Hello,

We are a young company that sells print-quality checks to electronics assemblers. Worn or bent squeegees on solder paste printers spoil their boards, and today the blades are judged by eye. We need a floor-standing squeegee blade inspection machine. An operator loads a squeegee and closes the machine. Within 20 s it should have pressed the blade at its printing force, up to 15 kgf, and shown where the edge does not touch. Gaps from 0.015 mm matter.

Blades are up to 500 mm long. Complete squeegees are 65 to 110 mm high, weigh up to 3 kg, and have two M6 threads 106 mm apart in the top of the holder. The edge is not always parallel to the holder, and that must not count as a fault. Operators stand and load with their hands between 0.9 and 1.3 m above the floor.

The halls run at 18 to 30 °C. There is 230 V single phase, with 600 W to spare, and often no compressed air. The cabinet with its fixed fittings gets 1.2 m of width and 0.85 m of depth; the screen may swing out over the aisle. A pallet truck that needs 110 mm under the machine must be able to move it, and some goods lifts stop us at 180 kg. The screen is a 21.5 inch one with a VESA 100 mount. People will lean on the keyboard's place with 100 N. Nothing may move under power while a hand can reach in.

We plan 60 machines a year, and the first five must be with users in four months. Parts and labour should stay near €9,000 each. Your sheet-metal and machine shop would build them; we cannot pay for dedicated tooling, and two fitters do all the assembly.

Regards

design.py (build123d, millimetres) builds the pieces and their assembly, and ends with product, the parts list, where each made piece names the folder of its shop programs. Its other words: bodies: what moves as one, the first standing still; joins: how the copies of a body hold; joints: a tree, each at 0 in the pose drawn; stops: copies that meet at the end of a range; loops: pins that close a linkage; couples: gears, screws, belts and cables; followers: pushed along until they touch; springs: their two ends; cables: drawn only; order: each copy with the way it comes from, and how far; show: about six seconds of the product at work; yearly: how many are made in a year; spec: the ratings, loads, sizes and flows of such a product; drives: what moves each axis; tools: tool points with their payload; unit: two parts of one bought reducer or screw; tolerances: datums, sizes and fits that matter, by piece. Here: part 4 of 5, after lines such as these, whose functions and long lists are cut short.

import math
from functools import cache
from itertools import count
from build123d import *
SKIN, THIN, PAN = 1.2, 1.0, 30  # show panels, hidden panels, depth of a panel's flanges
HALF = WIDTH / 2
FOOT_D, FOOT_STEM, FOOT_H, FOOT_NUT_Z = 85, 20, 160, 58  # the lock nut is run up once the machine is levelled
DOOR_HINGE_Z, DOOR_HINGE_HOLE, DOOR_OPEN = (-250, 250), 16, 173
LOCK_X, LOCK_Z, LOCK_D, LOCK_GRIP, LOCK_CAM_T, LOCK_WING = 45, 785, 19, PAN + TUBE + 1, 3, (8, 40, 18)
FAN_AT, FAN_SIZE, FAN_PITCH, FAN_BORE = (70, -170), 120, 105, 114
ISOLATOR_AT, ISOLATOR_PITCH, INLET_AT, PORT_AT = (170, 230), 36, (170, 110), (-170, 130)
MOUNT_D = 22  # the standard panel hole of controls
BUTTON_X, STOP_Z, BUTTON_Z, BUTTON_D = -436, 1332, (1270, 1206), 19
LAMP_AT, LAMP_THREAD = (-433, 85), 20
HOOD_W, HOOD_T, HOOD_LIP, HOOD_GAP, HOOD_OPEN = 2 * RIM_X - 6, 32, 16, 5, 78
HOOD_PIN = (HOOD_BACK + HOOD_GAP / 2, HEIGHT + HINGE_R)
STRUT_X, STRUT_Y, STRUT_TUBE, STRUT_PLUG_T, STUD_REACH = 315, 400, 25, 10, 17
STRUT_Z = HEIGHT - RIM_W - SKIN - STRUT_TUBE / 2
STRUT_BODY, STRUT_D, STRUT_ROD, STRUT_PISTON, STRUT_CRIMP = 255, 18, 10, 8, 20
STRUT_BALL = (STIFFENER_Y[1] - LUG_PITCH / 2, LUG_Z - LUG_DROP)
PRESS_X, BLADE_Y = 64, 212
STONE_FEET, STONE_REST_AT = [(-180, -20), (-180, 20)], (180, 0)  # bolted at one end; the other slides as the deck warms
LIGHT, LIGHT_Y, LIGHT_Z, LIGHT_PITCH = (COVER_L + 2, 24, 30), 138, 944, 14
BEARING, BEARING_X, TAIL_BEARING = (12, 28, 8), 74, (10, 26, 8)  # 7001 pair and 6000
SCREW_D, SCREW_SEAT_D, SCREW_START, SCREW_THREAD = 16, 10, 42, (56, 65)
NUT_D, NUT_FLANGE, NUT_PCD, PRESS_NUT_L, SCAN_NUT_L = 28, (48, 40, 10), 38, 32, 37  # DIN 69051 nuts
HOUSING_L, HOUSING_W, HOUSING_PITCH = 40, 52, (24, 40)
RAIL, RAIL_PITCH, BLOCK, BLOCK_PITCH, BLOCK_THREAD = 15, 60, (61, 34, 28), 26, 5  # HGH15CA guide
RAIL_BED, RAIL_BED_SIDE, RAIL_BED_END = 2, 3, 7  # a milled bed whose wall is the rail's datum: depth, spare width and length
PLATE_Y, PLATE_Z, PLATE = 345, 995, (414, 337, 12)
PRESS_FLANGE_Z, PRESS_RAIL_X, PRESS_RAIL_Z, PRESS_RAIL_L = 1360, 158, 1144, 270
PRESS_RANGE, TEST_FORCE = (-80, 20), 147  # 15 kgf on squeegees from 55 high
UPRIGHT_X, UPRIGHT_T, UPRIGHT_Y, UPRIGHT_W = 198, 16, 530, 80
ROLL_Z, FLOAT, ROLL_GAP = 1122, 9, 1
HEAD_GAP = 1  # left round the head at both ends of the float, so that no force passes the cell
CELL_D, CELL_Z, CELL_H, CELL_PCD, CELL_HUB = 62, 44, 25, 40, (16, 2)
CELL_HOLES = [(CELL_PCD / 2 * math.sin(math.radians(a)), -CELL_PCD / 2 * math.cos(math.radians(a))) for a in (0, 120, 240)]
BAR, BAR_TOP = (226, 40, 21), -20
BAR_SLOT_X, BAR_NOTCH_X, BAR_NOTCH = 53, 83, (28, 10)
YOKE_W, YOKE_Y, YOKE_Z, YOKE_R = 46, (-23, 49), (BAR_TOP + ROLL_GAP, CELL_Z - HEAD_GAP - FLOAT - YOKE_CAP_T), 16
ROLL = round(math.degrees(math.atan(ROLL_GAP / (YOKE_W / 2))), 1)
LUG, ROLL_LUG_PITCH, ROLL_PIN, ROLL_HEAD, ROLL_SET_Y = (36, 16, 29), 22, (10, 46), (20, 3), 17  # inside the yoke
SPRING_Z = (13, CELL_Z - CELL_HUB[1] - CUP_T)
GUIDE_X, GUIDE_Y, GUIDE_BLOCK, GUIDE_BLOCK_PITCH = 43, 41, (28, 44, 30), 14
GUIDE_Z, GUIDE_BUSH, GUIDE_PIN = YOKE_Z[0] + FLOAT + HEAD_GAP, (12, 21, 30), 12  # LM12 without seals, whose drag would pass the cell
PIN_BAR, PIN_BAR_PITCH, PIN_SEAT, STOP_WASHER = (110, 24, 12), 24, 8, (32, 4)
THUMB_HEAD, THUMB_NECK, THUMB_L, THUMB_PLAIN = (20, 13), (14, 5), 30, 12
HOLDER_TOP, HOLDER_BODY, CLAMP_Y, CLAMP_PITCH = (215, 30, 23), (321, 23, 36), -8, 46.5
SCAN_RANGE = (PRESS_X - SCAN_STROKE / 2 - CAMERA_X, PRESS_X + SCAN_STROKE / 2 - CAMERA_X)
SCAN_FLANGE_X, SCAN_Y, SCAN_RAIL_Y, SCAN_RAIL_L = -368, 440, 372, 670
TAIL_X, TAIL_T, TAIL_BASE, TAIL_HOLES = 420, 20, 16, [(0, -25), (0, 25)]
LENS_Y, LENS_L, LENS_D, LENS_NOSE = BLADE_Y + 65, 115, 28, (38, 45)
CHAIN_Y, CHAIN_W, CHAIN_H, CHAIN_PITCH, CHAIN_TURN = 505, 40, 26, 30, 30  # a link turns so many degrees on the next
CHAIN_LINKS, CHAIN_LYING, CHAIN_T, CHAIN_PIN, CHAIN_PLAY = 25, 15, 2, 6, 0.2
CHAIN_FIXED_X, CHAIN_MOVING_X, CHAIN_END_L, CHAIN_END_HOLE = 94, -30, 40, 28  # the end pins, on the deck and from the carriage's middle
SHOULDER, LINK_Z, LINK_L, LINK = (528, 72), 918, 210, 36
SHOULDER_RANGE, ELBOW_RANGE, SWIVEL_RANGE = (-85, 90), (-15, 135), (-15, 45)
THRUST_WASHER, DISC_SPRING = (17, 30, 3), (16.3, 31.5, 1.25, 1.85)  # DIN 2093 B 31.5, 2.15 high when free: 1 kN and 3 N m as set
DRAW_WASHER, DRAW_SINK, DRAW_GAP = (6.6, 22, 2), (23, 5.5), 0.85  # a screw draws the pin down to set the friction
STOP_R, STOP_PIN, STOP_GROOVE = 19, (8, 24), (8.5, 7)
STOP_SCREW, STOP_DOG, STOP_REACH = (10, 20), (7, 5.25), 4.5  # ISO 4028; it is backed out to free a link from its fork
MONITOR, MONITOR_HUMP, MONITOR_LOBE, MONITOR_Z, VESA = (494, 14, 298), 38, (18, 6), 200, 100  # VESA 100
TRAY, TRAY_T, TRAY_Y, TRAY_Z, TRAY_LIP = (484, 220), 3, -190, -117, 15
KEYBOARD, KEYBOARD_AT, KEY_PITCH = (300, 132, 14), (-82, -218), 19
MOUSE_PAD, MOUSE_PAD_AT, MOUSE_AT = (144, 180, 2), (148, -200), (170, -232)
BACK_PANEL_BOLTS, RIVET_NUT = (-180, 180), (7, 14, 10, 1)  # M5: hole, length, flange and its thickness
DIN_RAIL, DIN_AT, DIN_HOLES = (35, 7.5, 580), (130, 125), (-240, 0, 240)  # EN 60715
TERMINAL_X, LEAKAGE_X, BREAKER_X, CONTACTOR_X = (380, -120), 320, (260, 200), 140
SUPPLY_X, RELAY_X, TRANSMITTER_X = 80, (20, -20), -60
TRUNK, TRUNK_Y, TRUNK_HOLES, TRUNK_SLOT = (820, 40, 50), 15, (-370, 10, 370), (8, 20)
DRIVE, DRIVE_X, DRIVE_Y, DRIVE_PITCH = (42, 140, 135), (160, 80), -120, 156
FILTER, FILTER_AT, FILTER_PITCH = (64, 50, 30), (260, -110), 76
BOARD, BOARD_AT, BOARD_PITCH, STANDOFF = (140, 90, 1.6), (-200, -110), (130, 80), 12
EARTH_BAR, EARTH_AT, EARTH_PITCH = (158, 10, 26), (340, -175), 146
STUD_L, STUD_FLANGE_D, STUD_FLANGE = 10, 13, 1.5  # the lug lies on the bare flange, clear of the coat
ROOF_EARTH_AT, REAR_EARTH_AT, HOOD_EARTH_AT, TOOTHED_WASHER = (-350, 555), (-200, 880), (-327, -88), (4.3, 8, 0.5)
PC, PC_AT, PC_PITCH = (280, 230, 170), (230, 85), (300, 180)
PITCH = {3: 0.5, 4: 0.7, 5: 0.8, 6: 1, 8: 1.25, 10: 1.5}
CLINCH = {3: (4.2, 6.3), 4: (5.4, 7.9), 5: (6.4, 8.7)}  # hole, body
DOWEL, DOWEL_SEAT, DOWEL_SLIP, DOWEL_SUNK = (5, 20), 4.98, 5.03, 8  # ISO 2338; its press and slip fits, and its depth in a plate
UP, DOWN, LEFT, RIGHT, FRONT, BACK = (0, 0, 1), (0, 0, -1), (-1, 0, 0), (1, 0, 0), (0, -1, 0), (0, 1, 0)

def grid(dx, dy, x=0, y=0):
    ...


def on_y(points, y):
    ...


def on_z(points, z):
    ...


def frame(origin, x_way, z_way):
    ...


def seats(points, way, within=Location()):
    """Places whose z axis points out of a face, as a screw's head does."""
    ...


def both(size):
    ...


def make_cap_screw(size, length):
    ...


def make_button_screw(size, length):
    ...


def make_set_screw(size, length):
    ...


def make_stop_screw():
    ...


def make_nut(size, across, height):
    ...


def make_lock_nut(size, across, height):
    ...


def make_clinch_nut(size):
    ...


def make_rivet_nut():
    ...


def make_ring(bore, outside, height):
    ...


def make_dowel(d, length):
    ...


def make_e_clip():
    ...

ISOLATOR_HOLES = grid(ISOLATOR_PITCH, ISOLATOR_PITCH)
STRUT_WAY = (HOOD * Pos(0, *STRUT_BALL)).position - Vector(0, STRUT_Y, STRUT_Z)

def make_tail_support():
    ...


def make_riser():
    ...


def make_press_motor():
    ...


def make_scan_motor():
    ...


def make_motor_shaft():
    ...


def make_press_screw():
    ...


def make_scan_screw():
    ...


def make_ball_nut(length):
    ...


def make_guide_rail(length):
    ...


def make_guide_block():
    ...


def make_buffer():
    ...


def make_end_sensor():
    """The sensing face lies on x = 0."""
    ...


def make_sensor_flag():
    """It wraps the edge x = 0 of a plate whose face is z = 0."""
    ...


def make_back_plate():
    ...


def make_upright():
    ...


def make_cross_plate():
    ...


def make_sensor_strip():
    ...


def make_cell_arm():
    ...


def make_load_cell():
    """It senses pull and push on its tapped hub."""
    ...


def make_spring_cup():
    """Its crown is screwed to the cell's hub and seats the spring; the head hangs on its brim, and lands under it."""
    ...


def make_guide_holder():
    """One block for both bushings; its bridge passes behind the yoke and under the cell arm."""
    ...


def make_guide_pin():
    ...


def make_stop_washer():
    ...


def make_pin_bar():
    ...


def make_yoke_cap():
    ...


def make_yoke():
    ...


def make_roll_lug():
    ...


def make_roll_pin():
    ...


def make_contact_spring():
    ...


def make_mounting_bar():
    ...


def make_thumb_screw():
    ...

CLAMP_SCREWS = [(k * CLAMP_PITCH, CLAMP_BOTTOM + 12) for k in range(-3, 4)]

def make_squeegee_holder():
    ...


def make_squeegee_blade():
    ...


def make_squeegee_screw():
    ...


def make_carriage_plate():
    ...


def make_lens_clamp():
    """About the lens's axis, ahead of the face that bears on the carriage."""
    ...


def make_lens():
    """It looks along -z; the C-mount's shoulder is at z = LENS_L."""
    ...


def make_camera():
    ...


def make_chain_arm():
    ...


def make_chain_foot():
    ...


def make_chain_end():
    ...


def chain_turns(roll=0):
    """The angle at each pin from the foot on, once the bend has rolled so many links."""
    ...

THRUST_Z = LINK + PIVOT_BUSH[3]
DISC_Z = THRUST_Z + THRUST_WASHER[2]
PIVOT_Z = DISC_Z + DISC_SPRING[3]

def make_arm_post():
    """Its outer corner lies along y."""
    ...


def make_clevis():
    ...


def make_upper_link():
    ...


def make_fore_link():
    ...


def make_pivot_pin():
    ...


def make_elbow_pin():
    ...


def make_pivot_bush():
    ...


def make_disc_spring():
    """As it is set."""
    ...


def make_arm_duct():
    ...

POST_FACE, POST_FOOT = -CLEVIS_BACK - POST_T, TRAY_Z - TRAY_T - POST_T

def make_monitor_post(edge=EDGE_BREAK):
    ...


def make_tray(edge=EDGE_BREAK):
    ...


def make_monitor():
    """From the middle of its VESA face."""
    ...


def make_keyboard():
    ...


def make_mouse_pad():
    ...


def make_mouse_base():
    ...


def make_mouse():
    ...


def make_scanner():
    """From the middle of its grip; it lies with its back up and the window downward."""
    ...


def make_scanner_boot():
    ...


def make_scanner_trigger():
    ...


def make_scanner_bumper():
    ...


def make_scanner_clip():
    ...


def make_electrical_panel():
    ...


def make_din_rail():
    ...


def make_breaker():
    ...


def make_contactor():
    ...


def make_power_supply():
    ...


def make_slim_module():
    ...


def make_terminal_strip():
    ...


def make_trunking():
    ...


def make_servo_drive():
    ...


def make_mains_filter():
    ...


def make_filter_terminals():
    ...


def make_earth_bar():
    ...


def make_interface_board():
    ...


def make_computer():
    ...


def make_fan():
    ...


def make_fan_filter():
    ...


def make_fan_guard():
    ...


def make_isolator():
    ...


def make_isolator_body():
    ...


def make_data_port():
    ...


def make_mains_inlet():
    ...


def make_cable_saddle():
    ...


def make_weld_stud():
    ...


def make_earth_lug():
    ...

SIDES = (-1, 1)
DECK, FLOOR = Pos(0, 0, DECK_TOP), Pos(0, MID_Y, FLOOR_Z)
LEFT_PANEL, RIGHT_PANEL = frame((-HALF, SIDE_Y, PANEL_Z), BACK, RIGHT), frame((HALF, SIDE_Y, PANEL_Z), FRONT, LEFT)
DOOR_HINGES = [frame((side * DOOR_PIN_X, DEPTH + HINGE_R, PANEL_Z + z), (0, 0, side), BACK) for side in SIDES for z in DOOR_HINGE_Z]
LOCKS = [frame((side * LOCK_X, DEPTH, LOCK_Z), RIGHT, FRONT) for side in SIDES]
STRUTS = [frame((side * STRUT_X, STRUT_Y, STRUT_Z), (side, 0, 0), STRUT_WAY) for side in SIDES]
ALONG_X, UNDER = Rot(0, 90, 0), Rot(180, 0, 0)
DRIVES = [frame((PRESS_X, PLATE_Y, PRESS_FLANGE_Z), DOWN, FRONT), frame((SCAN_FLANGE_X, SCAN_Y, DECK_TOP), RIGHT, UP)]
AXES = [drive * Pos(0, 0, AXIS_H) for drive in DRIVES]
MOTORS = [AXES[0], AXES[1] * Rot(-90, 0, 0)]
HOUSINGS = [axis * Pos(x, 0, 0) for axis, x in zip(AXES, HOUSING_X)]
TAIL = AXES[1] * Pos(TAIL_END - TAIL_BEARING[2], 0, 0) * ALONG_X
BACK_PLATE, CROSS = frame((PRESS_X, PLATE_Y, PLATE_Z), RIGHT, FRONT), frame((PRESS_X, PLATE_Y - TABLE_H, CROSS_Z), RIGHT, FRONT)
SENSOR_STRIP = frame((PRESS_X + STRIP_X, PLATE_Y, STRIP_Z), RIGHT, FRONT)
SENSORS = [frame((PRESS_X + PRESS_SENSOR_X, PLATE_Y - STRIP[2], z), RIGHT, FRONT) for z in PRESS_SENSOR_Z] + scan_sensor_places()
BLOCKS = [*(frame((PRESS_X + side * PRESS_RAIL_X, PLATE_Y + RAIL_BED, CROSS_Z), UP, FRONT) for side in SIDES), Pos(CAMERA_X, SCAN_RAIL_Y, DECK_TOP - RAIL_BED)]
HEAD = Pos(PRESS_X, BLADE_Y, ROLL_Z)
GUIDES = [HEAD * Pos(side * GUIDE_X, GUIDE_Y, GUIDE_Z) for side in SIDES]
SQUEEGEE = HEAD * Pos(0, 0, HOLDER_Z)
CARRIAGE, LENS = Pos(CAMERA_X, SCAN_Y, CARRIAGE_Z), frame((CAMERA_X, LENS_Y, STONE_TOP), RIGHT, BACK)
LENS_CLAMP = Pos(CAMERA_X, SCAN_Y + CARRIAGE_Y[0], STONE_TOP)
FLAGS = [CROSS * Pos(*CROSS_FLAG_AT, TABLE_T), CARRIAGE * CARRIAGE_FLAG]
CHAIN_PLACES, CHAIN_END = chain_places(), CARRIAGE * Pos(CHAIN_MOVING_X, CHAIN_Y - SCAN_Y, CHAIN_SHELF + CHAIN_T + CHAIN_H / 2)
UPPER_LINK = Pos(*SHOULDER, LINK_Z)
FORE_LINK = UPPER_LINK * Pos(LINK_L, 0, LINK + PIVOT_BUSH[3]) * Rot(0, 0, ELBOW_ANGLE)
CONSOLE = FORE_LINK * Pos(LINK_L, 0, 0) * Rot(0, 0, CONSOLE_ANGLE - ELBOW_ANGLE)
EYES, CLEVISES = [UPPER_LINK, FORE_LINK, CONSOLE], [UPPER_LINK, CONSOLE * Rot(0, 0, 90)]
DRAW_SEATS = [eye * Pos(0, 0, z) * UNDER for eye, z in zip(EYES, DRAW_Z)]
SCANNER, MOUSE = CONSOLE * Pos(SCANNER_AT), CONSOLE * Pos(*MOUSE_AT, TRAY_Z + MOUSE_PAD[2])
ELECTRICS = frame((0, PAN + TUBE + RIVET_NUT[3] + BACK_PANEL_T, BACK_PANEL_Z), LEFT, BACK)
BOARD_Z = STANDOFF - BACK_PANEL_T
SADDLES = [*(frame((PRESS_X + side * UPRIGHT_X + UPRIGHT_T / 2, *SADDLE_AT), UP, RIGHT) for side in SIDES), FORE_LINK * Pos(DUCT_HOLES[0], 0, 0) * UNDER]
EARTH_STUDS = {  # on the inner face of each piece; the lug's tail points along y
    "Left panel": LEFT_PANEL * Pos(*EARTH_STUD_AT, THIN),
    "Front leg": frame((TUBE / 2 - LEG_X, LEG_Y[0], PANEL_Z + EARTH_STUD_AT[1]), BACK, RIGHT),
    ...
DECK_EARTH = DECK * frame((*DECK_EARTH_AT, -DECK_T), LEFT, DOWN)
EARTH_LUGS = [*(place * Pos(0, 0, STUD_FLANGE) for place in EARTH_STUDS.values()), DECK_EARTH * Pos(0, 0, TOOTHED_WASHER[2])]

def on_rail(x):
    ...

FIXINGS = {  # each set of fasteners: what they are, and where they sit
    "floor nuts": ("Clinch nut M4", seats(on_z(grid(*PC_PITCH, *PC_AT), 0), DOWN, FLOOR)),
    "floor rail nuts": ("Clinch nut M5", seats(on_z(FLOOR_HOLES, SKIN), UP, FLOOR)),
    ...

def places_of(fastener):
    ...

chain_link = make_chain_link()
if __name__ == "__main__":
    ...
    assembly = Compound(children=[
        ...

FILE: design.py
        MOTORS[0] * make_press_motor(),  # Press motor-1
        MOTORS[0] * make_motor_shaft(),  # Press motor shaft-1
        AXES[0] * make_press_screw(),  # Press ball screw-1
        HOUSINGS[0] * Pos(HOUSING_L / 2, 0, 0) * make_ball_nut(PRESS_NUT_L),  # Press ball nut-1
        MOTORS[1] * make_scan_motor(),  # Scan motor-1
        MOTORS[1] * make_motor_shaft(),  # Scan motor shaft-1
        AXES[1] * make_scan_screw(),  # Scan ball screw-1
        HOUSINGS[1] * Pos(HOUSING_L / 2, 0, 0) * make_ball_nut(SCAN_NUT_L),  # Scan ball nut-1
        DECK * Pos(TAIL_X, SCAN_Y, 0) * make_tail_support(),  # Tail support-1
        TAIL * make_ring(TAIL_BEARING[0], 15.1, TAIL_BEARING[2]),  # Tail bearing inner ring-1
        TAIL * make_ring(15.7, *TAIL_BEARING[1:]),  # Tail bearing outer ring-1
        TAIL * Pos(0, 0, TAIL_BEARING[2]) * make_e_clip(),  # Tail clip-1
        *[frame((PRESS_X + side * PRESS_RAIL_X, PLATE_Y + RAIL_BED, PRESS_RAIL_Z), UP, FRONT) * make_guide_rail(PRESS_RAIL_L) for side in SIDES],  # Press rail
        *[place * make_guide_block() for place in BLOCKS[:2]],  # Press guide block
        DECK * Pos(PRESS_X, SCAN_RAIL_Y, -RAIL_BED) * make_guide_rail(SCAN_RAIL_L),  # Scan rail-1
        BLOCKS[2] * make_guide_block(),  # Scan guide block-1
        *[place * Pos(0, 0, BLOCK[2]) * make_riser() for place in BLOCKS],  # Riser
        *[place * make_end_sensor() for place in SENSORS],  # End sensor
        *[place * make_sensor_flag() for place in FLAGS],  # Sensor flag
        *[DECK * Pos(PRESS_X + side * UPRIGHT_X, UPRIGHT_Y, 0) * make_upright() for side in SIDES],  # Upright
        BACK_PLATE * make_back_plate(),  # Back plate-1
        SENSOR_STRIP * make_sensor_strip(),  # Sensor strip-1
        CROSS * make_cross_plate(),  # Cross plate-1
        HEAD * make_cell_arm(),  # Cell arm-1
        HEAD * Pos(0, 0, CELL_Z) * make_load_cell(),  # Load cell-1
        HEAD * make_spring_cup(),  # Spring cup-1
        HEAD * Pos(0, GUIDE_Y, GUIDE_Z) * make_guide_holder(),  # Guide holder-1
        *[place * make_ring(*GUIDE_BUSH) for place in GUIDES],  # Linear bushing
        *[place * Pos(0, 0, -FLOAT - HEAD_GAP - PIN_SEAT) * make_guide_pin() for place in GUIDES],  # Guide pin
        *[place * Pos(0, 0, GUIDE_BLOCK[2] + HEAD_GAP) * make_stop_washer() for place in GUIDES],  # Stop washer
        HEAD * Pos(0, GUIDE_Y, YOKE_Z[0]) * make_pin_bar(),  # Pin bar-1
        HEAD * make_yoke(),  # Yoke-1
        HEAD * Pos(0, 0, YOKE_Z[1]) * make_yoke_cap(),  # Yoke cap-1
        HEAD * Pos(0, 0, SPRING_Z[0]) * make_contact_spring(),  # Contact spring-1
        HEAD * frame((0, YOKE_Y[0], 0), RIGHT, FRONT) * make_roll_pin(),  # Roll pin-1
        HEAD * make_roll_lug(),  # Roll lug-1
        HEAD * frame((0, LUG[1] / 2, 0), RIGHT, FRONT) * make_ring(ROLL_PIN[0], ROLL_PIN[0] + 2, LUG[1]),  # Roll bush-1
        HEAD * Pos(0, 0, BAR_TOP) * make_mounting_bar(),  # Mounting bar-1
        *[HEAD * Pos(side * BAR_SLOT_X, 0, BAR_TOP) * make_thumb_screw() for side in SIDES],  # Thumb screw
        SQUEEGEE * make_squeegee_holder(),  # Squeegee holder-1
        SQUEEGEE * make_squeegee_blade(),  # Squeegee blade-1
        *[place * make_squeegee_screw() for place in seats(on_y(CLAMP_SCREWS, CLAMP_Y - 2), FRONT, SQUEEGEE)],  # Squeegee screw
        CARRIAGE * make_carriage_plate(),  # Carriage plate-1
        LENS_CLAMP * make_lens_clamp(),  # Lens clamp-1
        LENS * make_lens(),  # Lens-1
        LENS * Pos(0, 0, LENS_L) * make_camera(),  # Camera-1
        CARRIAGE * make_chain_arm(),  # Chain arm-1
        DECK * Pos(CHAIN_FIXED_X, CHAIN_Y, CHAIN_H / 2) * make_chain_foot(),  # Cable chain foot-1
        *[place * chain_link for place in CHAIN_PLACES],  # Cable chain link
        CHAIN_END * make_chain_end(),  # Cable chain end-1
        DECK * Pos(HALF - SKIN, SHOULDER[1], 0) * Rot(0, 0, 180) * make_arm_post(),  # Arm post-1
        *[place * make_clevis() for place in CLEVISES],  # Clevis
        UPPER_LINK * make_upper_link(),  # Upper link-1
        FORE_LINK * make_fore_link(),  # Fore link-1
        UPPER_LINK * make_arm_duct(),  # Arm duct-1
        *[eye * end * make_pivot_bush() for eye in EYES for end in (Pos(0, 0, LINK), UNDER)],  # Pivot bush
        *[eye * Pos(0, 0, THRUST_Z) * make_ring(*THRUST_WASHER) for eye in EYES],  # Thrust washer
        *[eye * Pos(0, 0, DISC_Z) * make_disc_spring() for eye in EYES],  # Disc spring
        *[seat * make_ring(*DRAW_WASHER) for seat in DRAW_SEATS],  # Draw washer
        *[eye * Pos(0, 0, PIVOT_Z) * make_pivot_pin() for eye in EYES[::2]],  # Pivot pin
        FORE_LINK * Pos(0, 0, PIVOT_Z) * make_elbow_pin(),  # Elbow pin-1
        UPPER_LINK * Pos(LINK_L - STOP_R, 0, THRUST_Z + STOP_GROOVE[1] - 1 - STOP_PIN[1]) * make_dowel(*STOP_PIN),  # Stop pin-1
        CONSOLE * make_monitor_post(),  # Monitor post-1
        CONSOLE * Pos(0, POST_FACE, MONITOR_Z) * make_monitor(),  # Monitor-1
        CONSOLE * Pos(0, TRAY_Y, TRAY_Z) * make_tray(),  # Tray-1
        CONSOLE * Pos(*KEYBOARD_AT, TRAY_Z) * make_keyboard(),  # Keyboard-1
        CONSOLE * Pos(*MOUSE_PAD_AT, TRAY_Z) * make_mouse_pad(),  # Mouse pad-1
        MOUSE * make_mouse_base(),  # Mouse base-1
        MOUSE * make_mouse(),  # Mouse-1
        SCANNER * make_scanner_clip(),  # Scanner clip-1
        SCANNER * make_scanner(),  # Hand scanner-1
        SCANNER * make_scanner_boot(),  # Hand scanner boot-1
        SCANNER * make_scanner_trigger(),  # Hand scanner trigger-1
        SCANNER * make_scanner_bumper(),  # Hand scanner bumper-1

        ELECTRICS * make_electrical_panel(),  # Electrical panel-1
        on_rail(DIN_AT[0]) * make_din_rail(),  # DIN rail-1
        *[on_rail(x) * make_terminal_strip() for x in TERMINAL_X],  # Terminal strip
        on_rail(LEAKAGE_X) * make_breaker(),  # Leakage breaker-1
        *[on_rail(x) * make_breaker() for x in BREAKER_X],  # Branch breaker
        on_rail(CONTACTOR_X) * make_contactor(),  # Contactor-1
        on_rail(SUPPLY_X) * make_power_supply(),  # Power supply-1
        *[on_rail(x) * make_slim_module() for x in RELAY_X],  # Safety relay
        on_rail(TRANSMITTER_X) * make_slim_module(),  # Load cell transmitter-1
        ELECTRICS * Pos(0, TRUNK_Y, 0) * make_trunking(),  # Trunking-1
        *[ELECTRICS * Pos(x, DRIVE_Y, 0) * make_servo_drive() for x in DRIVE_X],  # Servo drive
        ELECTRICS * Pos(*FILTER_AT, 0) * make_mains_filter(),  # Mains filter-1
        ELECTRICS * Pos(*FILTER_AT, 0) * make_filter_terminals(),  # Mains filter terminals-1
        ELECTRICS * Pos(*EARTH_AT, 0) * make_earth_bar(),  # Earth bar-1
        *[place * make_earth_lug() for place in EARTH_LUGS],  # Earth lug
        DECK_EARTH * make_ring(*TOOTHED_WASHER),  # Toothed washer-1
        *[place * make_cable_saddle() for place in SADDLES],  # Cable saddle
        ELECTRICS * Pos(*BOARD_AT, BOARD_Z) * make_interface_board(),  # Interface board-1
        FLOOR * Pos(*PC_AT, SKIN) * make_computer(),  # Computer-1
        LEFT_PANEL * Pos(*FAN_AT, THIN) * make_fan(),  # Fan-1
        LEFT_PANEL * Pos(*FAN_AT, 0) * make_fan_filter(),  # Fan filter-1
        LEFT_PANEL * Pos(*FAN_AT, THIN + 25) * make_fan_guard(),  # Fan guard-1
        LEFT_PANEL * Pos(*ISOLATOR_AT, 0) * make_isolator(),  # Isolator handle-1
        LEFT_PANEL * Pos(*ISOLATOR_AT, THIN) * make_isolator_body(),  # Isolator switch-1
        LEFT_PANEL * Pos(*INLET_AT, 0) * make_mains_inlet(),  # Mains inlet-1
        LEFT_PANEL * Pos(*INLET_AT, THIN) * make_nut(MOUNT_D, 28, 6),  # Panel nut-3
        RIGHT_PANEL * Pos(*PORT_AT, 0) * make_data_port(),  # Data port-1
        RIGHT_PANEL * Pos(*PORT_AT, THIN) * make_nut(MOUNT_D, 28, 6),  # Panel nut-2
        *[place * make_cap_screw(3, 10) for place in places_of("Cap screw M3x10")],  # Cap screw M3x10
        *[place * make_cap_screw(3, 16) for place in places_of("Cap screw M3x16")],  # Cap screw M3x16
        *[place * make_cap_screw(3, 20) for place in places_of("Cap screw M3x20")],  # Cap screw M3x20
        *[place * make_cap_screw(4, 12) for place in places_of("Cap screw M4x12")],  # Cap screw M4x12
        *[place * make_cap_screw(4, 16) for place in places_of("Cap screw M4x16")],  # Cap screw M4x16
        *[place * make_cap_screw(4, 20) for place in places_of("Cap screw M4x20")],  # Cap screw M4x20
        *[place * make_cap_screw(4, 25) for place in places_of("Cap screw M4x25")],  # Cap screw M4x25
        *[place * make_cap_screw(4, 35) for place in places_of("Cap screw M4x35")],  # Cap screw M4x35
        *[place * make_cap_screw(4, 40) for place in places_of("Cap screw M4x40")],  # Cap screw M4x40
        *[place * make_cap_screw(5, 16) for place in places_of("Cap screw M5x16")],  # Cap screw M5x16
        *[place * make_cap_screw(5, 20) for place in places_of("Cap screw M5x20")],  # Cap screw M5x20
        *[place * make_cap_screw(5, 25) for place in places_of("Cap screw M5x25")],  # Cap screw M5x25
        *[place * make_cap_screw(5, 35) for place in places_of("Cap screw M5x35")],  # Cap screw M5x35
        *[place * make_cap_screw(6, 12) for place in places_of("Cap screw M6x12, thread lock")],  # Cap screw M6x12, thread lock
        *[place * make_cap_screw(6, 20) for place in places_of("Cap screw M6x20")],  # Cap screw M6x20
        *[place * make_cap_screw(8, 25) for place in places_of("Cap screw M8x25")],  # Cap screw M8x25
        *[place * make_cap_screw(8, 45) for place in places_of("Cap screw M8x45")],  # Cap screw M8x45
        *[place * make_button_screw(3, 8) for place in places_of("Button screw M3x8")],  # Button screw M3x8
        *[place * make_button_screw(4, 8) for place in places_of("Button screw M4x8")],  # Button screw M4x8
        *[place * make_button_screw(4, 10) for place in places_of("Button screw M4x10")],  # Button screw M4x10
        *[place * make_button_screw(5, 10) for place in places_of("Button screw M5x10")],  # Button screw M5x10
        *[place * make_button_screw(6, 12) for place in places_of("Button screw M6x12")],  # Button screw M6x12
        *[place * make_button_screw(4, 10) for place in places_of("Button screw M4x10, thread lock")],  # Button screw M4x10, thread lock
        *[place * make_button_screw(5, 10) for place in places_of("Button screw M5x10, thread lock")],  # Button screw M5x10, thread lock
        *[place * make_button_screw(6, 12) for place in places_of("Button screw M6x12, thread lock")],  # Button screw M6x12, thread lock
        *[place * make_stop_screw() for place in places_of("Stop screw, thread lock")],  # Stop screw, thread lock
        *[place * make_set_screw(4, 10) for place in places_of("Set screw M4x10, thread lock")],  # Set screw M4x10, thread lock
        *[place * make_set_screw(5, 10) for place in places_of("Set screw M5x10, thread lock")],  # Set screw M5x10, thread lock
        *[place * make_clinch_nut(4) for place in places_of("Clinch nut M4")],  # Clinch nut M4
        *[place * make_clinch_nut(5) for place in places_of("Clinch nut M5")],  # Clinch nut M5
        *[place * make_rivet_nut() for place in places_of("Rivet nut")],  # Rivet nut
        *[place * make_dowel(4, 10) for place in places_of("Clinch stud M4x10")],  # Clinch stud M4x10
        *[place * make_dowel(4, 16) for place in places_of("Clinch stud M4x16")],  # Clinch stud M4x16
        *[place * make_dowel(5, 18) for place in places_of("Clinch stud M5x18")],  # Clinch stud M5x18
        *[place * make_weld_stud() for place in places_of("Earth stud")],  # Earth stud
        *[place * make_ring(3, CLINCH[3][0], STANDOFF) for place in places_of("Standoff")],  # Standoff
        *[place * make_lock_nut(4, 7, 5) for place in places_of("Lock nut M4")],  # Lock nut M4
        *[place * make_lock_nut(5, 8, 6.2) for place in places_of("Lock nut M5")],  # Lock nut M5
        *[place * make_lock_nut(8, 13, 9.2) for place in places_of("Lock nut M8")],  # Lock nut M8
        *[place * make_dowel(*DOWEL) for place in places_of("Dowel")],  # Dowel
        *[place * make_buffer() for place in places_of("Buffer")],  # Buffer
    ])


# The product


def each(piece, *numbers):
    return [f"{piece}-{k}" for k in numbers]


def numbered(key):
    """The copies of one set of fasteners, each with its place."""
    fastener, places = FIXINGS[key]
    earlier = list(FIXINGS)[: list(FIXINGS).index(key)]
    first = 1 + sum(len(FIXINGS[k][1]) for k in earlier if FIXINGS[k][0] == fastener)
    return [(f"{fastener}-{k}", place) for k, place in enumerate(places, first)]


def fasteners(*keys):
    return [name for key in keys for name, place in numbered(key)]


def way_of(place, local=UP):
    return [round(v, 6) for v in (place * Pos(local)).position - place.position]


def point(place, *local):
    return [round(v, 3) for v in (place * Pos(*local)).position]


def put(copies, way=None, travel=60, then=()):
    """then: the further moves of its way out, after the first."""
    step = {"put": [copies] if isinstance(copies, str) else copies}
    if then:
        return {**step, "path": [[travel * v for v in way], *map(list, then)]}
    return {**step, "from": list(way), "travel": travel} if way else step


def fix(key, travel=60, sign=1, then=lambda at: ()):
    """One step for each way by which a set of fasteners goes in."""
    ways = {}
    for name, place in numbered(key):
        ways.setdefault((tuple(way_of(place, (0, 0, sign))), tuple(then(place.position))), []).append(name)
    return [put(names, way, travel, moves) for (way, moves), names in ways.items()]


def group(name, way, travel, *steps, then=()):
    return [{"group": name, "steps": list(steps)}, put(f"@{name}", way, travel, then)]


def joined(how, host, *copies):
    return [[copy, host, how] for copy in copies]


def thread(male, d, pitch, start, end):
    return {"male": male, "d": d, "pitch": pitch, "from": list(start), "to": list(end)}


def taps(points, way, size, depth):
    return [thread(False, size, PITCH[size], p, tuple(Vector(p) - Vector(way) * depth)) for p in points]


def made(name, material, finish, **more):
    return {name: {"folder": name.lower().replace(" ", "_"), "material": material, "finish": finish, **more}}


def bought(name, finish, material, grams, **more):
    return {"bought": name, "finish": finish, "material": material, "grams": grams, **more}


def nut(name, d, pitch, height, finish="nickel", material="brass", grams=3):
    return bought(name, finish, material, grams, threads=[thread(False, d, pitch, (0, 0, 0), (0, 0, height))])


GREY, MID_GREY, WHITE, BLACK, BRIGHT = "#d4d5d1 paint", "#8f908d paint", "#e9e8e6 paint", "#1c1d1e anodised aluminium", "#e4e4e2 anodised aluminium"
BLACK_PLASTIC, GREY_PLASTIC, YELLOW = "#151617 plastic", "#c9cbcb plastic", "#c9a54e plastic"
S235, DC01, AL6061, STAINLESS = "mild steel S235", "steel DC01", "aluminium 6061-T6", "stainless steel 303"
MADE = [
    (S235, GREY, ["Front leg", "Rear leg", "Long rail", "Side rail", "Foot plate", "Strut arm", "Strut plug", "Strut lug", "Arm post"]),
    (DC01, GREY, ["Front panel", "Left panel", "Right panel", "Left door", "Right door", "Left wall", "Right wall", "Left band", "Right band", "Rim", "Ledge", "Roof", "Roof doubler", "Hatch"]),
    (DC01, MID_GREY, ["Rear wall", "Hatch frame"]),
    (DC01, GREY, ["Hood skin", "Left cheek", "Right cheek", "Stiffener", "Light cover", "Light bracket"]),
    (DC01, WHITE, ["Arm duct"]),
    ("aluminium 5052-H32", WHITE, ["Monitor post", "Tray"]),
    (DC01, "zinc steel", ["Sensor flag", "Chain arm"]),
    ("galvanised steel DX51D", "zinc steel", ["Floor"]),
    ("aluminium 5052-H32", "aluminium", ["Electrical panel"]),
    (AL6061, BLACK, ["Deck", "Upright", "Back plate", "Cross plate", "Motor bracket", "Bearing cap", "Nut housing", "Riser", "Tail support", "Cell arm", "Guide holder"]),
    (AL6061, BLACK, ["Pin bar", "Yoke", "Spring cup", "Roll lug", "Carriage plate", "Lens clamp", "Buffer block"]),
    ("aluminium 5052-H32", BLACK, ["Yoke cap"]),
    (AL6061, BRIGHT, ["Mounting bar", "Sensor strip", "Clevis", "Upper link", "Fore link"]),
    (STAINLESS, "stainless steel", ["Stone pad", "Stone rest", "Bearing spacer", "Stop washer", "Roll pin"]),
    ("alloy steel 42CrMo4", "nickel", ["Pivot pin", "Elbow pin"]),
    ("bearing steel 100Cr6", "steel", ["Guide pin"]),
    ("spring steel", "blackened steel", ["Contact spring"]),
    ("FR4", "green", ["Interface board"]),
]
STANDARDS = {"Cap screw": "ISO4762", "Button screw": "ISO7380", "Set screw": "ISO4026", "Clinch nut": "CLINCH", "Lock nut": "ISO10511"}
PRESS_MOTOR = "AC servo motor 60 mm 230 V 200 W 0.64 N m 3000 rpm with 17-bit encoder and power-off brake 1.3 N m"
SCAN_MOTOR = "AC servo motor 60 mm 230 V 200 W 0.64 N m 3000 rpm with 17-bit encoder"
PRESS_SCREW, SCAN_SCREW = "ball screw SFU1605, 16 x 5, ends machined", "ball screw SFS1610, 16 x 10, ends machined"
PRESS_GUIDE, SCAN_GUIDE = "profile rail guide HGH15CA, size 15, 270 long", "profile rail guide HGH15CA, size 15, 670 long"
GAS_SPRING, HAND_SCANNER, SAMPLE = "gas spring 18/10, 250 N, with ball joints M8", "cordless barcode reader", "solder paste printer squeegee 330, steel blade, as a test sample"
HINGE_SWITCH, HOOD_HINGE, DOOR_HINGE = "safety hinge switch 55 x 128, 2 NC 24 V", "strap hinge 55 x 128", "butt hinge 55 x 52"
TONGUE_SWITCH = "safety switch with separate tongue, 2 NC 24 V"
LOCK, PULL_HANDLE, SIGNAL_LAMP, BAR_LIGHT = "quarter-turn wing lock 19 with key, grip 71", "pull handle 300", "three-colour LED signal lamp 24 V 3 W", "LED backlight 24 V 15 W"
CHAIN = "cable chain 20 x 32, pitch 30, R56, with end brackets"
ISOLATOR = "mains isolator switch 230 V 16 A, 2 poles, rotary handle, four-screw fixing 36"
SCREW_END = [thread(True, BEARING[0], 1, (SCREW_THREAD[0], 0, 0), (SCREW_THREAD[1], 0, 0))]
BLOCK_TAPS = taps(on_z(grid(BLOCK_PITCH, BLOCK_PITCH), BLOCK[2]), UP, 4, BLOCK_THREAD)

PIECES = {
    **{name: entry for material, finish, names in MADE for piece in names for name, entry in made(piece, material, finish).items()},
    **{kind: {"bought": kind.split(",")[0].replace(name, code), "finish": "zinc steel"} for kind, places in FIXINGS.values() for name, code in STANDARDS.items() if kind.startswith(name)},
    **made("Thumb screw", STAINLESS, "stainless steel", threads=[thread(True, 6, 1, (0, 0, -THUMB_L), (0, 0, -THUMB_PLAIN))]),
    **{f"Clinch stud {size}": {"bought": f"STUD {size}", "finish": WHITE} for size in ("M4x10", "M4x16", "M5x18")},  # coated with their sheet
    "Standoff": {"bought": f"STANDOFF M3x{STANDOFF}"},
    "Thrust washer": {"bought": "ISO7089 M16"},
    "Dowel": {"bought": "ISO2338 5x20"},
    "Stop pin": bought("hardened dowel pin ISO 8734, 8 x 24", "steel", "hardened steel", 9),
    "Stop screw, thread lock": bought("set screw with dog point ISO 4028 M10x20", "zinc steel", "steel", 8, threads=[thread(True, STOP_SCREW[0], PITCH[STOP_SCREW[0]], (0, 0, 0), (0, 0, STOP_DOG[1] - STOP_SCREW[1]))]),
    "Foot nut": {"bought": "ISO4032 M20"},
    "Lamp nut": {"bought": "ISO4035 M20x1.5"},
    "Bearing lock nut, thread lock": {"bought": "ISO4035 M12x1"},
    "Tail clip": {"bought": "DIN6799 7"},
    "Hood pad": {"bought": "FOOT 10x3"},
    "Tail bearing inner ring": {"bought": "BEARING 6000"},
    "Tail bearing outer ring": {"bought": "BEARING 6000"},
    "Screw bearing inner ring": bought("angular contact ball bearing 7001, 12 x 28 x 8, sealed", "steel", "steel", 7),
    "Screw bearing outer ring": bought("angular contact ball bearing 7001, 12 x 28 x 8, sealed", "steel", "steel", 16),
    "Weld nut": {"bought": "ISO4032 M20", "finish": GREY},
    "Rivet nut": bought("blind rivet nut M5, flat head", "zinc steel", "steel", 2, threads=taps([(0, 0, RIVET_NUT[3])], UP, 5, RIVET_NUT[1] + RIVET_NUT[3])),
    "Levelling foot": bought("levelling foot 85, stem M20", "zinc steel", "steel", 560, threads=[thread(True, FOOT_STEM, 2.5, (0, 0, 32), (0, 0, FOOT_H))]),
    "Door hinge": bought(DOOR_HINGE, BLACK_PLASTIC, "zinc", 45),
    "Door hinge leaf": bought(DOOR_HINGE, BLACK_PLASTIC, "zinc", 35),
    "Hood hinge": bought(HOOD_HINGE, "stainless steel", "stainless steel", 100),
    "Hood hinge leaf": bought(HOOD_HINGE, "stainless steel", "stainless steel", 85),
    "Hinge switch": bought(HINGE_SWITCH, "stainless steel", "stainless steel", 150),
    "Hinge switch leaf": bought(HINGE_SWITCH, "stainless steel", "stainless steel", 85),
    "Lock body": bought(LOCK, "chrome", "zinc", 70, threads=[thread(True, LOCK_D, 1, (0, 0, 0), (0, 0, LOCK_GRIP - 2))]),
    "Lock spindle": bought(LOCK, "chrome", "zinc", 60, threads=taps([(0, 0, LOCK_GRIP + LOCK_CAM_T)], UP, 6, 14)),
    "Lock cam": bought("lock cam 30, square 8", "zinc steel", "steel", 14),
    "Lock body nut": nut("panel nut M19x1", LOCK_D, 1, 3),
    "Button nut": nut("panel nut M19x1", BUTTON_D, 1, 3),
    "Panel nut": nut("panel nut M22x1.5", MOUNT_D, 1.5, 6, BLACK_PLASTIC, "PA6", 2),
    "Deck grommet": bought("grommet 40 for 10 mm plate", "black rubber", "rubber", 8),
    "Wall grommet": bought("grommet 40 for sheet", "black rubber", "rubber", 5),
    "Roof grommet": bought("grommet 12", "black rubber", "rubber", 1),
    "Flush pull": bought("snap-in flush pull 76 x 40", "#3a3a38 plastic", "ABS", 14),
    "Hatch switch": bought(TONGUE_SWITCH, BLACK_PLASTIC, "PA6", 70),
    "Hatch tongue": bought(TONGUE_SWITCH, "stainless steel", "stainless steel", 18),
    "Emergency stop button": bought("emergency stop button 22 mm, 2 NC, 24 V 3 A", "#d8262c plastic", "PA6", 60, threads=[thread(True, MOUNT_D, 1.5, (0, 0, 0), (0, 0, -14))]),
    "Stop ring": bought("yellow ring 46 for stop buttons", "#c9c566 plastic", "ABS", 2),
    "Push button": bought("metal push button 19 mm, 24 V 2 A", "stainless steel", "stainless steel", 25, threads=[thread(True, BUTTON_D, 1, (0, 0, 0), (0, 0, -22))]),
    "Lamp stalk": bought(SIGNAL_LAMP, "#ececee plastic", "ABS", 170, threads=[thread(True, LAMP_THREAD, 1.5, (0, 0, 0), (0, 0, -15))]),
    "Lamp lens": bought(SIGNAL_LAMP, "#e2e1f4 plastic", "PC", 30),
    "Handle end": bought(PULL_HANDLE, BLACK_PLASTIC, "PA6", 50, threads=taps([(0, 0, 0)], DOWN, 6, 14)),
    "Handle bar": bought(PULL_HANDLE, BRIGHT, "aluminium", 85),
    "Gas spring body": bought(GAS_SPRING, "black paint", "steel", 170),
    "Gas spring rod": bought(GAS_SPRING, "chrome", "steel", 130),
    "Ball socket": bought(GAS_SPRING, "zinc steel", "steel", 25),
    "Ball stud": bought(GAS_SPRING, "zinc steel", "steel", 17, threads=[thread(True, 8, 1.25, (0, 0, STUD_REACH), (0, 0, STUD_REACH + 13))]),
    "Stone": bought("granite straight edge 650 x 80 x 75, grade 00, with M8 inserts", "#2b2c2e granite", "granite", 10500, threads=taps(on_z(STONE_FEET, 0), DOWN, 8, 22)),
    "Spherical washer": bought("spherical washer and conical seat DIN 6319 C and G for M8", "blackened steel", "hardened steel", 17),
    "Backlight": bought(BAR_LIGHT, BLACK, "aluminium", 620, threads=[t for way in (LEFT, RIGHT) for t in taps([(way[0] * LIGHT[0] / 2, 0, z) for z in both(LIGHT_PITCH)], way, 4, 10)]),
    "Backlight diffuser": bought(BAR_LIGHT, "white plastic", "acrylic", 55),
    "Coupling": bought("backlash-free jaw coupling 30 x 40, clamp hubs 14 and 10", "aluminium", "aluminium", 50),
    "Press motor": bought(PRESS_MOTOR, "#2a2b2d paint", "steel", 1100),
    "Press motor shaft": bought(PRESS_MOTOR, "steel", "steel", 85),
    "Scan motor": bought(SCAN_MOTOR, "#2a2b2d paint", "steel", 760),
    "Scan motor shaft": bought(SCAN_MOTOR, "steel", "steel", 85),
    "Press ball screw": bought(PRESS_SCREW, "steel", "steel", 400, threads=SCREW_END),
    "Press ball nut": bought(PRESS_SCREW, "steel", "steel", 180),
    "Scan ball screw": bought(SCAN_SCREW, "steel", "steel", 1080, threads=SCREW_END),
    "Scan ball nut": bought(SCAN_SCREW, "steel", "steel", 180),
    "Press rail": bought(PRESS_GUIDE, "steel", "steel", 390),
    "Press guide block": bought(PRESS_GUIDE, "blackened steel", "steel", 180, threads=BLOCK_TAPS),
    "Scan rail": bought(SCAN_GUIDE, "steel", "steel", 985),
    "Scan guide block": bought(SCAN_GUIDE, "blackened steel", "steel", 180, threads=BLOCK_TAPS),
    "Buffer": bought("polyurethane buffer 16 x 15, 90 Shore A, stud M5", "black rubber", "rubber", 7, threads=[thread(True, 5, PITCH[5], (0, 0, 0), (0, 0, -8))]),
    "End sensor": bought("inductive proximity sensor 24 V NPN, home and limit", "#dcdcda plastic", "ABS", 20),
    "Load cell": bought(
        "flat tension and compression load cell 50 kg, 5 V, 2 mV/V", "stainless steel", "stainless steel", 300,
        threads=taps(on_z(CELL_HOLES, CELL_H), UP, 4, 10) + taps([(0, 0, -CELL_HUB[1])], DOWN, 6, 12),
    ),
    "Linear bushing": bought("linear ball bushing LM12, without seals", "steel", "steel", 40),
    "Roll bush": bought("plain bush 10 x 12 x 16", "bronze", "bronze", 5),
    "Pivot bush": bought("flanged plain bush 16 x 18 x 12", "#3a3a38 plastic", "acetal (POM)", 1),
    "Disc spring": bought("disc spring DIN 2093 B 31.5 x 16.3 x 1.25, 1000 N at 1.85 high", "blackened steel", "spring steel", 6),
    "Draw washer": bought("large washer ISO 7094, 6.6 x 22 x 2", "zinc steel", "steel", 5),
    "Squeegee holder": bought(SAMPLE, BRIGHT, "aluminium", 1250, threads=taps([(x, 0, 0) for x in (-BAR_SLOT_X, BAR_SLOT_X)], UP, 6, 12)),
    "Squeegee blade": bought(SAMPLE, "stainless steel", "stainless steel", 27),
    "Squeegee screw": bought(SAMPLE, "stainless steel", "stainless steel", 1.3),
    "Lens": bought("telecentric lens 0.5 x, working distance 65, C-mount", BLACK, "aluminium", 180, threads=[thread(True, 25.4, 0.794, (0, 0, LENS_L), (0, 0, LENS_L + 4))]),
    "Camera": bought("industrial camera 12 megapixel, USB 3, 5 V 3 W, C-mount", "#26282b paint", "aluminium", 80, threads=[thread(False, 25.4, 0.794, (0, 0, 0), (0, 0, 6))]),
    "Cable chain foot": bought(CHAIN, "#222424 plastic", "PA6", 12),
    "Cable chain link": bought(CHAIN, "#222424 plastic", "PA6", 11),
    "Cable chain end": bought(CHAIN, "#222424 plastic", "PA6", 14),
    "Monitor": bought("monitor 21.5 inch, 24 V 20 W, VESA 100", BLACK_PLASTIC, "ABS", 2500, threads=taps(on_y(grid(VESA, VESA), 0), BACK, 4, 10)),
    "Keyboard": bought("compact keyboard, USB 5 V", "#25282b plastic", "ABS", 380),
    "Mouse pad": bought("mouse pad 144 x 180", "black rubber", "rubber", 30),
    "Mouse": bought("wireless mouse", "#232426 plastic", "ABS", 50),
    "Mouse base": bought("wireless mouse", "#1fa5c8 plastic", "ABS", 25),
    "Scanner clip": bought("spring tool clip 28", "blackened steel", "spring steel", 10, flexible=True),
    "Hand scanner": bought(HAND_SCANNER, BLACK_PLASTIC, "ABS", 130),
    "Hand scanner boot": bought(HAND_SCANNER, YELLOW, "ABS", 15),
    "Hand scanner trigger": bought(HAND_SCANNER, YELLOW, "ABS", 3),
    "Hand scanner bumper": bought(HAND_SCANNER, YELLOW, "ABS", 2),
    "DIN rail": bought("DIN rail 35 x 7.5, 580 long", "zinc steel", "steel", 190),
    "Terminal strip": bought("eight clip-on terminals 2.5 mm2, 24 A", GREY_PLASTIC, "PA6", 70),
    "Leakage breaker": bought("clip-on leakage breaker 230 V 10 A 30 mA, 2 poles", "white plastic", "PA6", 200),
    "Branch breaker": bought("clip-on circuit breaker 230 V C6, 2 poles", "white plastic", "PA6", 200),
    "Contactor": bought("clip-on contactor 230 V 9 A, coil 24 V DC, with mirror contact", GREY_PLASTIC, "PA6", 330),
    "Power supply": bought("clip-on power supply 230 V to 24 V 120 W", "#3b4048 plastic", "PC", 480),
    "Safety relay": bought("clip-on safety relay 24 V, two channels, feedback input", "#e0c020 plastic", "PA6", 160),
    "Load cell transmitter": bought("clip-on load cell transmitter 24 V, 24 bit, RS-485, limit output", "#3d7d54 plastic", "PA6", 110),
    "Trunking": bought("slotted trunking 40 x 50, 820 long", "#8d9296 plastic", "PVC", 190),
    "Servo drive": bought("servo drive 230 V 200 W, 1.6 A, 5.8 A peak, with control supply and two-channel safe torque off", "#33363a plastic", "PC", 750),
    "Mains filter": bought("mains filter 230 V 10 A", "nickel", "steel", 200),
    "Mains filter terminals": bought("mains filter 230 V 10 A", BLACK_PLASTIC, "PA6", 20),
    "Cable saddle": bought("cable saddle for three leads, 22 x 6", BLACK_PLASTIC, "PA6", 3),
    "Earth stud": bought("earthing weld stud M4x10 with contact flange 13", "copper", "steel", 2.4, threads=[thread(True, 4, 0.7, (0, 0, STUD_FLANGE), (0, 0, STUD_L))]),
    "Earth bar": bought("earth terminal block, 18 ways", "brass", "brass", 190),
    "Earth lug": bought("ring terminal M4 for the earth wire", "tin", "copper", 1),
    "Toothed washer": bought("toothed lock washer DIN 6798 A 4.3", "zinc steel", "spring steel", 0.2),
    "Computer": bought("industrial PC 230 V 150 W with four-axis motion card", "#2e3033 paint", "steel", 4200),
    "Fan": bought("fan 120 mm 24 V 3 W", BLACK_PLASTIC, "PBT-GF30", 150, threads=taps(on_z(grid(FAN_PITCH, FAN_PITCH), 0), DOWN, 4, 25)),
    "Fan filter": bought("fan filter guard 120", GREY_PLASTIC, "ABS", 40),
    "Fan guard": bought("finger guard for 120 mm fans, gaps 4 mm", "chrome", "steel", 70),
    "Isolator handle": bought(ISOLATOR, "#d8262c plastic", "PA6", 30),
    "Isolator switch": bought(ISOLATOR, BLACK_PLASTIC, "PA6", 110, threads=taps(on_z(ISOLATOR_HOLES, 0), DOWN, 4, 8)),
    "Mains inlet": bought("mains inlet connector 230 V 16 A, 3 poles, 22 mm", BLACK_PLASTIC, "PA6", 18, threads=[thread(True, MOUNT_D, 1.5, (0, 0, 0), (0, 0, 24))]),
    "Data port": bought("panel socket 22 mm, USB and LAN", BLACK_PLASTIC, "PA6", 20, threads=[thread(True, MOUNT_D, 1.5, (0, 0, 0), (0, 0, 30))]),
}


def rotor(k, name):
    """What turns with one ball screw."""
    return [f"{name} ball screw-1", f"{name} motor shaft-1", f"Coupling-{k}", f"Bearing spacer-{k}", f"Bearing lock nut, thread lock-{k}", *each("Screw bearing inner ring", 2 * k - 1, 2 * k)]


def earthing(piece):
    """The stud, lug and nut of one piece's earth wire."""
    return [*fasteners(f"{piece} stud"), f"Earth lug-{list(EARTH_STUDS).index(piece) + 1}", *fasteners(f"{piece} earth")]


def friction_stack(k):
    return [f"Thrust washer-{k}", f"Disc spring-{k}", f"Draw washer-{k}"]


def door_bodies(k, name):
    return {
        f"{name} door": [f"{name.title()} door-1", *each("Door hinge leaf", 2 * k - 1, 2 * k), f"Lock body-{k}", f"Lock body nut-{k}", *fasteners(f"{name} door nuts", f"{name} door leaves"), *earthing(f"{name.title()} door")],
        f"{name} lock": [f"Lock spindle-{k}", f"Lock cam-{k}", *fasteners(f"{name} cam")],
        f"{name} strut": [f"Gas spring body-{k}", f"Ball socket-{2 * k - 1}"],
        f"{name} strut rod": [f"Gas spring rod-{k}", f"Ball socket-{2 * k}"],
    }


SCANNER_PARTS = ["Hand scanner-1", "Hand scanner boot-1", "Hand scanner trigger-1", "Hand scanner bumper-1"]
SQUEEGEE_PARTS = ["Squeegee holder-1", "Squeegee blade-1", *each("Squeegee screw", *range(1, 8))]  # the part under test, listed with the rocker that clamps it
HANDLE_PARTS = [*each("Handle end", 1, 2), "Handle bar-1"]
CHAIN_COPIES, CHAIN_BODIES = each("Cable chain link", *range(1, CHAIN_LINKS + 1)), [f"chain link {k + 1}" for k in range(CHAIN_LINKS)]
BODIES = {
    "frame": ["Deck-1"],
    "press screw": rotor(1, "Press"),
    "press carriage": [
        "Cross plate-1", "Nut housing-1", "Press ball nut-1", "Cell arm-1", "Load cell-1", "Spring cup-1", "Guide holder-1", "Sensor flag-1",
        *[copy for piece in ("Press guide block", "Riser", "Linear bushing") for copy in each(piece, 1, 2)],
        *fasteners("press nut", "press flag", "cross plate", "guide holder", "cell arm", "load cell", "spring cup"),
    ],
    "floating head": ["Yoke-1", "Yoke cap-1", "Contact spring-1", "Pin bar-1", "Roll pin-1", *each("Guide pin", 1, 2), *each("Stop washer", 1, 2), *fasteners("yoke cap", "pin bar", "guide pins", "stop washers", "roll pin")],
    "rocker": ["Mounting bar-1", "Roll lug-1", "Roll bush-1", *each("Thumb screw", 1, 2), *SQUEEGEE_PARTS, *fasteners("roll lug")],
    "scan screw": [*rotor(2, "Scan"), "Tail bearing inner ring-1", "Tail clip-1"],
    "scan carriage": [
        "Carriage plate-1", "Nut housing-2", "Scan ball nut-1", "Scan guide block-1", "Riser-3", "Lens clamp-1", "Lens-1", "Camera-1", "Chain arm-1", "Cable chain end-1", "Sensor flag-2",
        *fasteners("scan nut", "scan flag", "carriage", "carriage nut", "lens clamp", "lens", "chain arm", "shelf nuts", "chain head"),
    ],
    **{body: [copy] for body, copy in zip(CHAIN_BODIES, CHAIN_COPIES)},
    "hood": [
        "Hood skin-1", "Left cheek-1", "Right cheek-1", *each("Stiffener", 1, 2), *each("Strut lug", 1, 2), *HANDLE_PARTS, "Hinge switch leaf-1", *each("Hood hinge leaf", 1, 2),
        *each("Ball stud", 2, 4), *fasteners("hood nuts", "hood leaves", "handle", "strut nuts"), *earthing("Hood skin"),
    ],
    **door_bodies(1, "left"),
    **door_bodies(2, "right"),
    "upper link": ["Upper link-1", "Arm duct-1", *each("Pivot bush", 1, 2), "Elbow pin-1", *friction_stack(2), "Stop pin-1", *fasteners("duct", "elbow pin", "elbow draw")],
    "fore link": ["Fore link-1", *each("Pivot bush", 3, 4, 5, 6), "Cable saddle-3", *fasteners("arm saddle")],
    "console": [
        "Monitor post-1", "Clevis-2", "Pivot pin-2", *friction_stack(3), "Monitor-1", "Tray-1", "Keyboard-1", "Mouse pad-1", "Mouse base-1", "Mouse-1", "Scanner clip-1",
        *SCANNER_PARTS, *fasteners("swivel pin", "swivel draw", "swivel stop", "post studs", "monitor post", "monitor", "tray studs", "clip stud", "scanner clip", "tray"),
    ],
}

LEGS = [*each("Front leg", 1, 2), *each("Rear leg", 1, 2)]
RAIL_DEVICES = ["Terminal strip-1", "Leakage breaker-1", *each("Branch breaker", 1, 2), "Contactor-1", "Power supply-1", *each("Safety relay", 1, 2), "Load cell transmitter-1", "Terminal strip-2"]


def side_joins(k, name):
    title = name.title()
    return [
        *joined("weld", f"Front leg-{k}", *each("Long rail", 1, 2), *each("Side rail", 2 * k - 1, 2 * k)),
        *joined("weld", f"Rear leg-{k}", *each("Long rail", 3, 4), *each("Side rail", 2 * k - 1, 2 * k)),
        *joined("weld", f"Side rail-{2 * k}", "Long rail-5"),
        *joined("weld", f"{title} band-1", f"{title} wall-1", f"Rim-{k}"),
        *joined("weld", f"Ledge-{k}", f"Rim-{k}"),
        *joined("weld", f"Strut arm-{k}", f"Strut plug-{k}", f"{title} wall-1", f"Ledge-{k}"),
        *joined("weld", "Hood skin-1", f"{title} cheek-1", f"Stiffener-{k}"),
        *joined("weld", "Stiffener-2", f"Strut lug-{k}"),
        *joined("glue", f"Ledge-{k}", *each("Hood pad", 2 * k - 1, 2 * k)),
        *joined("press", f"{title} panel-1", *fasteners(f"{name} panel nuts")),
        *joined("press", f"{title} door-1", *fasteners(f"{name} door nuts")),
        *joined("press", f"Rim-{k}", *fasteners(f"{name} rim nuts")),
        *joined("snap", "Hatch-1", f"Flush pull-{k}"),
        *joined("glue", "Guide holder-1", f"Linear bushing-{k}"),
    ]


def drive_joins(k, name):
    return [
        *joined("clamp", f"Coupling-{k}", f"{name} ball screw-1", f"{name} motor shaft-1"),
        *joined("press", f"Motor bracket-{k}", *each("Screw bearing outer ring", 2 * k - 1, 2 * k)),  # a push fit, held by the cap
        *joined("press", f"{name} ball screw-1", *each("Screw bearing inner ring", 2 * k - 1, 2 * k)),  # a push fit, clamped by spacer and lock nut
    ]


JOINS = [
    *side_joins(1, "left"),
    *side_joins(2, "right"),
    *[[f"Foot plate-{k}", other, "weld"] for k, leg in enumerate(LEGS, 1) for other in (leg, f"Weld nut-{k}")],
    *joined("weld", "Rear wall-1", "Hatch frame-1"),  # stitch welds round its outer edge
    *joined("crimp", "Front leg-1", *fasteners("leg nuts")[2:]),
    *joined("crimp", "Front leg-2", *fasteners("leg nuts")[:2]),
    *joined("glue", "Backlight-1", "Backlight diffuser-1"),  # one unit as sold
    *joined("press", "Floor-1", *fasteners("floor nuts", "floor rail nuts")),
    *joined("press", "Front panel-1", *fasteners("front panel nuts")),
    *joined("weld", "Roof-1", *each("Roof doubler", 1, 2, 3)),  # stitch welds along its sides and to both flanges
    *[[copy, f"Roof doubler-{k // 2 + 1}", "press"] for k, copy in enumerate(fasteners("roof nuts"))],
    *joined("press", "Rear wall-1", *fasteners("rear wall nuts")),
    *joined("press", "Hood skin-1", *fasteners("hood nuts")),
    *joined("press", "Tray-1", *fasteners("tray studs", "clip stud")),
    *joined("press", "Monitor post-1", *fasteners("post studs")),
    *[[*fasteners(f"{piece} stud"), f"{piece}-1", "weld"] for piece in EARTH_STUDS],
    *joined("press", "Electrical panel-1", *fasteners("standoffs", "device nuts")),
    *joined("press", "Chain arm-1", *fasteners("shelf nuts")),
    *joined("press", "Back plate-1", *fasteners("plate dowels", "press dowels")),
    *joined("press", "Deck-1", *fasteners("scan dowels", "upright dowels")),
    *joined("snap", "Deck-1", *each("Deck grommet", 1, 2, 3, 4, 5)),
    *joined("snap", "Right wall-1", "Wall grommet-1"),
    *joined("snap", "Rim-1", "Roof grommet-1"),
    *joined("clamp", "DIN rail-1", *RAIL_DEVICES),  # each has a sprung catch and also clips on from the front
    *drive_joins(1, "Press"),
    *drive_joins(2, "Scan"),
    *joined("press", "Scan ball screw-1", "Tail bearing inner ring-1"),  # a push fit between shoulder and clip
    *joined("press", "Tail support-1", "Tail bearing outer ring-1"),  # a push fit that slides as the screw warms; the inner ring keeps it in
    *joined("press", "Roll lug-1", "Roll bush-1"),
    *joined("clamp", "Lens clamp-1", "Lens-1"),
    *joined("press", "Upper link-1", *each("Pivot bush", 1, 2), "Stop pin-1"),
    *joined("press", "Fore link-1", *each("Pivot bush", 3, 4, 5, 6)),
    *joined("rests", "Tray-1", "Keyboard-1", "Mouse pad-1"),
    *joined("rests", "Mouse pad-1", "Mouse base-1"),
    *joined("clamp", "Scanner clip-1", "Hand scanner-1"),  # sprung jaws, from which a hand pulls it
]


def joint(name, kind, on, moves, at, axis, span=None, **more):
    return {"name": name, "type": kind, "on": on, "moves": moves, "at": list(at), "axis": list(axis), **({"range": list(span)} if span else {}), **more}


STRUT_STROKE = STRUT_WAY.length - (Vector(0, *HOOD_PIN) + Vector(0, *STRUT_BALL) - Vector(0, STRUT_Y, STRUT_Z)).length


def side_joints(k, name):
    strut, gas_spring = STRUTS[k - 1], [f"Gas spring body-{k}", f"Gas spring rod-{k}"]
    return [
        joint(f"{name} strut", "hinge", "frame", f"{name} strut", strut.position, RIGHT),
        joint(f"{name} strut rod", "slide", f"{name} strut", f"{name} strut rod", point(strut, 0, 0, STRUT_BODY), way_of(strut), (-math.ceil(STRUT_STROKE), 0), holds_by=gas_spring),  # by its gas
        joint(f"{name} door", "hinge", "frame", f"{name} door", DOOR_HINGES[2 * k - 1].position, (0, 0, -SIDES[k - 1]), (0, DOOR_OPEN), after={f"{name} lock": 90}),
        joint(f"{name} lock", "hinge", f"{name} door", f"{name} lock", LOCKS[k - 1].position, (0, SIDES[k - 1], 0), (0, 90), holds_by=[f"Lock body-{k}", f"Lock spindle-{k}"]),
    ]

JOINTS = [
    joint("press", "slide", "frame", "press carriage", BLOCKS[0].position, UP, PRESS_RANGE),
    joint("press screw", "hinge", "frame", "press screw", AXES[0].position, DOWN),
    joint("float", "slide", "press carriage", "floating head", GUIDES[0].position, UP, (0, FLOAT)),
    joint("roll", "hinge", "floating head", "rocker", HEAD.position, BACK, (-ROLL, ROLL), holds_by="load"),
    joint("scan", "slide", "frame", "scan carriage", BLOCKS[2].position, RIGHT, SCAN_RANGE),
    joint("scan screw", "hinge", "frame", "scan screw", AXES[1].position, RIGHT),
    *[
        joint(body, "hinge", on, body, point(place, 0, 0, 0), BACK, (-turn, CHAIN_TURN - turn), limp=True)
        for on, body, place, turn in zip(["frame", *CHAIN_BODIES], CHAIN_BODIES, CHAIN_PLACES, chain_turns())
    ],
    joint("hood", "hinge", "frame", "hood", (0, *HOOD_PIN), RIGHT, (0, HOOD_OPEN), holds_by=["Gas spring body-1", "Gas spring rod-1"]),  # the gas in both springs holds it, not friction
    *side_joints(1, "left"),
    *side_joints(2, "right"),
    joint("shoulder", "hinge", "frame", "upper link", UPPER_LINK.position, UP, SHOULDER_RANGE, after={"elbow": 45}, holds_by=["Thrust washer-1", "Pivot bush-1"]),
    joint("elbow", "hinge", "upper link", "fore link", FORE_LINK.position, UP, ELBOW_RANGE, holds_by=["Thrust washer-2", "Pivot bush-3"]),
    joint("swivel", "hinge", "fore link", "console", CONSOLE.position, UP, SWIVEL_RANGE, holds_by=["Thrust washer-3", "Pivot bush-5"]),
]


def earth_steps(piece):
    return [put(copy, way_of(EARTH_STUDS[piece])) for copy in earthing(piece)]


def drive_steps(k, name, *tail):
    """One screw drive, built on the bench; tail: what goes on the bare screw, whose motor end then stands on the press's anvil."""
    out, back, key = way_of(DRIVES[k - 1], RIGHT), way_of(DRIVES[k - 1], LEFT), name.lower()
    screw = group(f"{key} screw", out, 150, put([f"{name} ball screw-1", f"{name} ball nut-1"]), *tail, put(f"Nut housing-{k}", back, 260))
    return [
        put(f"Motor bracket-{k}"),
        *[put([f"Screw bearing inner ring-{n}", f"Screw bearing outer ring-{n}"], out) for n in (2 * k - 1, 2 * k)],
        put(f"Bearing cap-{k}", out),
        *fix(f"{key} cap"),
        *screw,
        *[put(f"{piece}-{k}", back, 100) for piece in ("Bearing spacer", "Bearing lock nut, thread lock", "Coupling")],
        put([f"{name} motor-1", f"{name} motor shaft-1"], back),
        *fix(f"{key} motor", 130),
    ]


def buffer_steps(k, name):
    """Both end stops of one screw drive."""
    out = way_of(DRIVES[k - 1])
    blocks = [
        step
        for n, (buffer, seat) in enumerate(numbered(f"{name} buffers"), 2 * k - 1)
        for step in group(f"buffer {n}", out, 60, put(f"Buffer block-{n}"), put(buffer, way_of(seat)))
    ]
    return [*blocks, *fix(f"{name} buffer blocks")]


def pivot_steps(k, name, pin):
    """The friction stack goes in from above once the link is in place; the draw screw sets it, and the set screw locks the pin."""
    washer, spring, draw = friction_stack(k)
    return [put(washer, UP), put(spring, UP), put(pin, UP, 90), put(draw, DOWN), *fix(f"{name} draw"), *fix(f"{name} pin", 30)]


def housing_steps(k, name):
    title, inside = name.title(), (-SIDES[k - 1], 0, 0)
    return [
        put(f"{title} wall-1"),
        put(f"{title} band-1", inside, 120),
        *group(f"{name} rim", inside, 60, put(f"Rim-{k}"), *fix(f"{name} rim nuts")),
        put(f"Ledge-{k}", inside),
        *group(f"{name} strut arm", inside, 200, put(f"Strut arm-{k}"), put(f"Strut plug-{k}", inside)),
        *earth_steps(f"{title} wall"),
        put(each("Hood pad", 2 * k - 1, 2 * k), inside),
    ]


def door_steps(k, name):
    return [
        *group(
            f"{name} door", DOWN, 9,
            put(f"{name.title()} door-1"), *fix(f"{name} door nuts"), *earth_steps(f"{name.title()} door"),
            *[put([f"Door hinge-{n}", f"Door hinge leaf-{n}"], BACK) for n in (2 * k - 1, 2 * k)], *fix(f"{name} door leaves"),
            put([f"Lock body-{k}", f"Lock spindle-{k}"], BACK, 90), put(f"Lock body nut-{k}", FRONT, 90), put(f"Lock cam-{k}", FRONT), *fix(f"{name} cam"),
            then=[(0, 120, 0)],
        ),
        *fix(f"{name} door"),
    ]


def inward(at, by):
    return (-math.copysign(by, at.X), 0, 0)
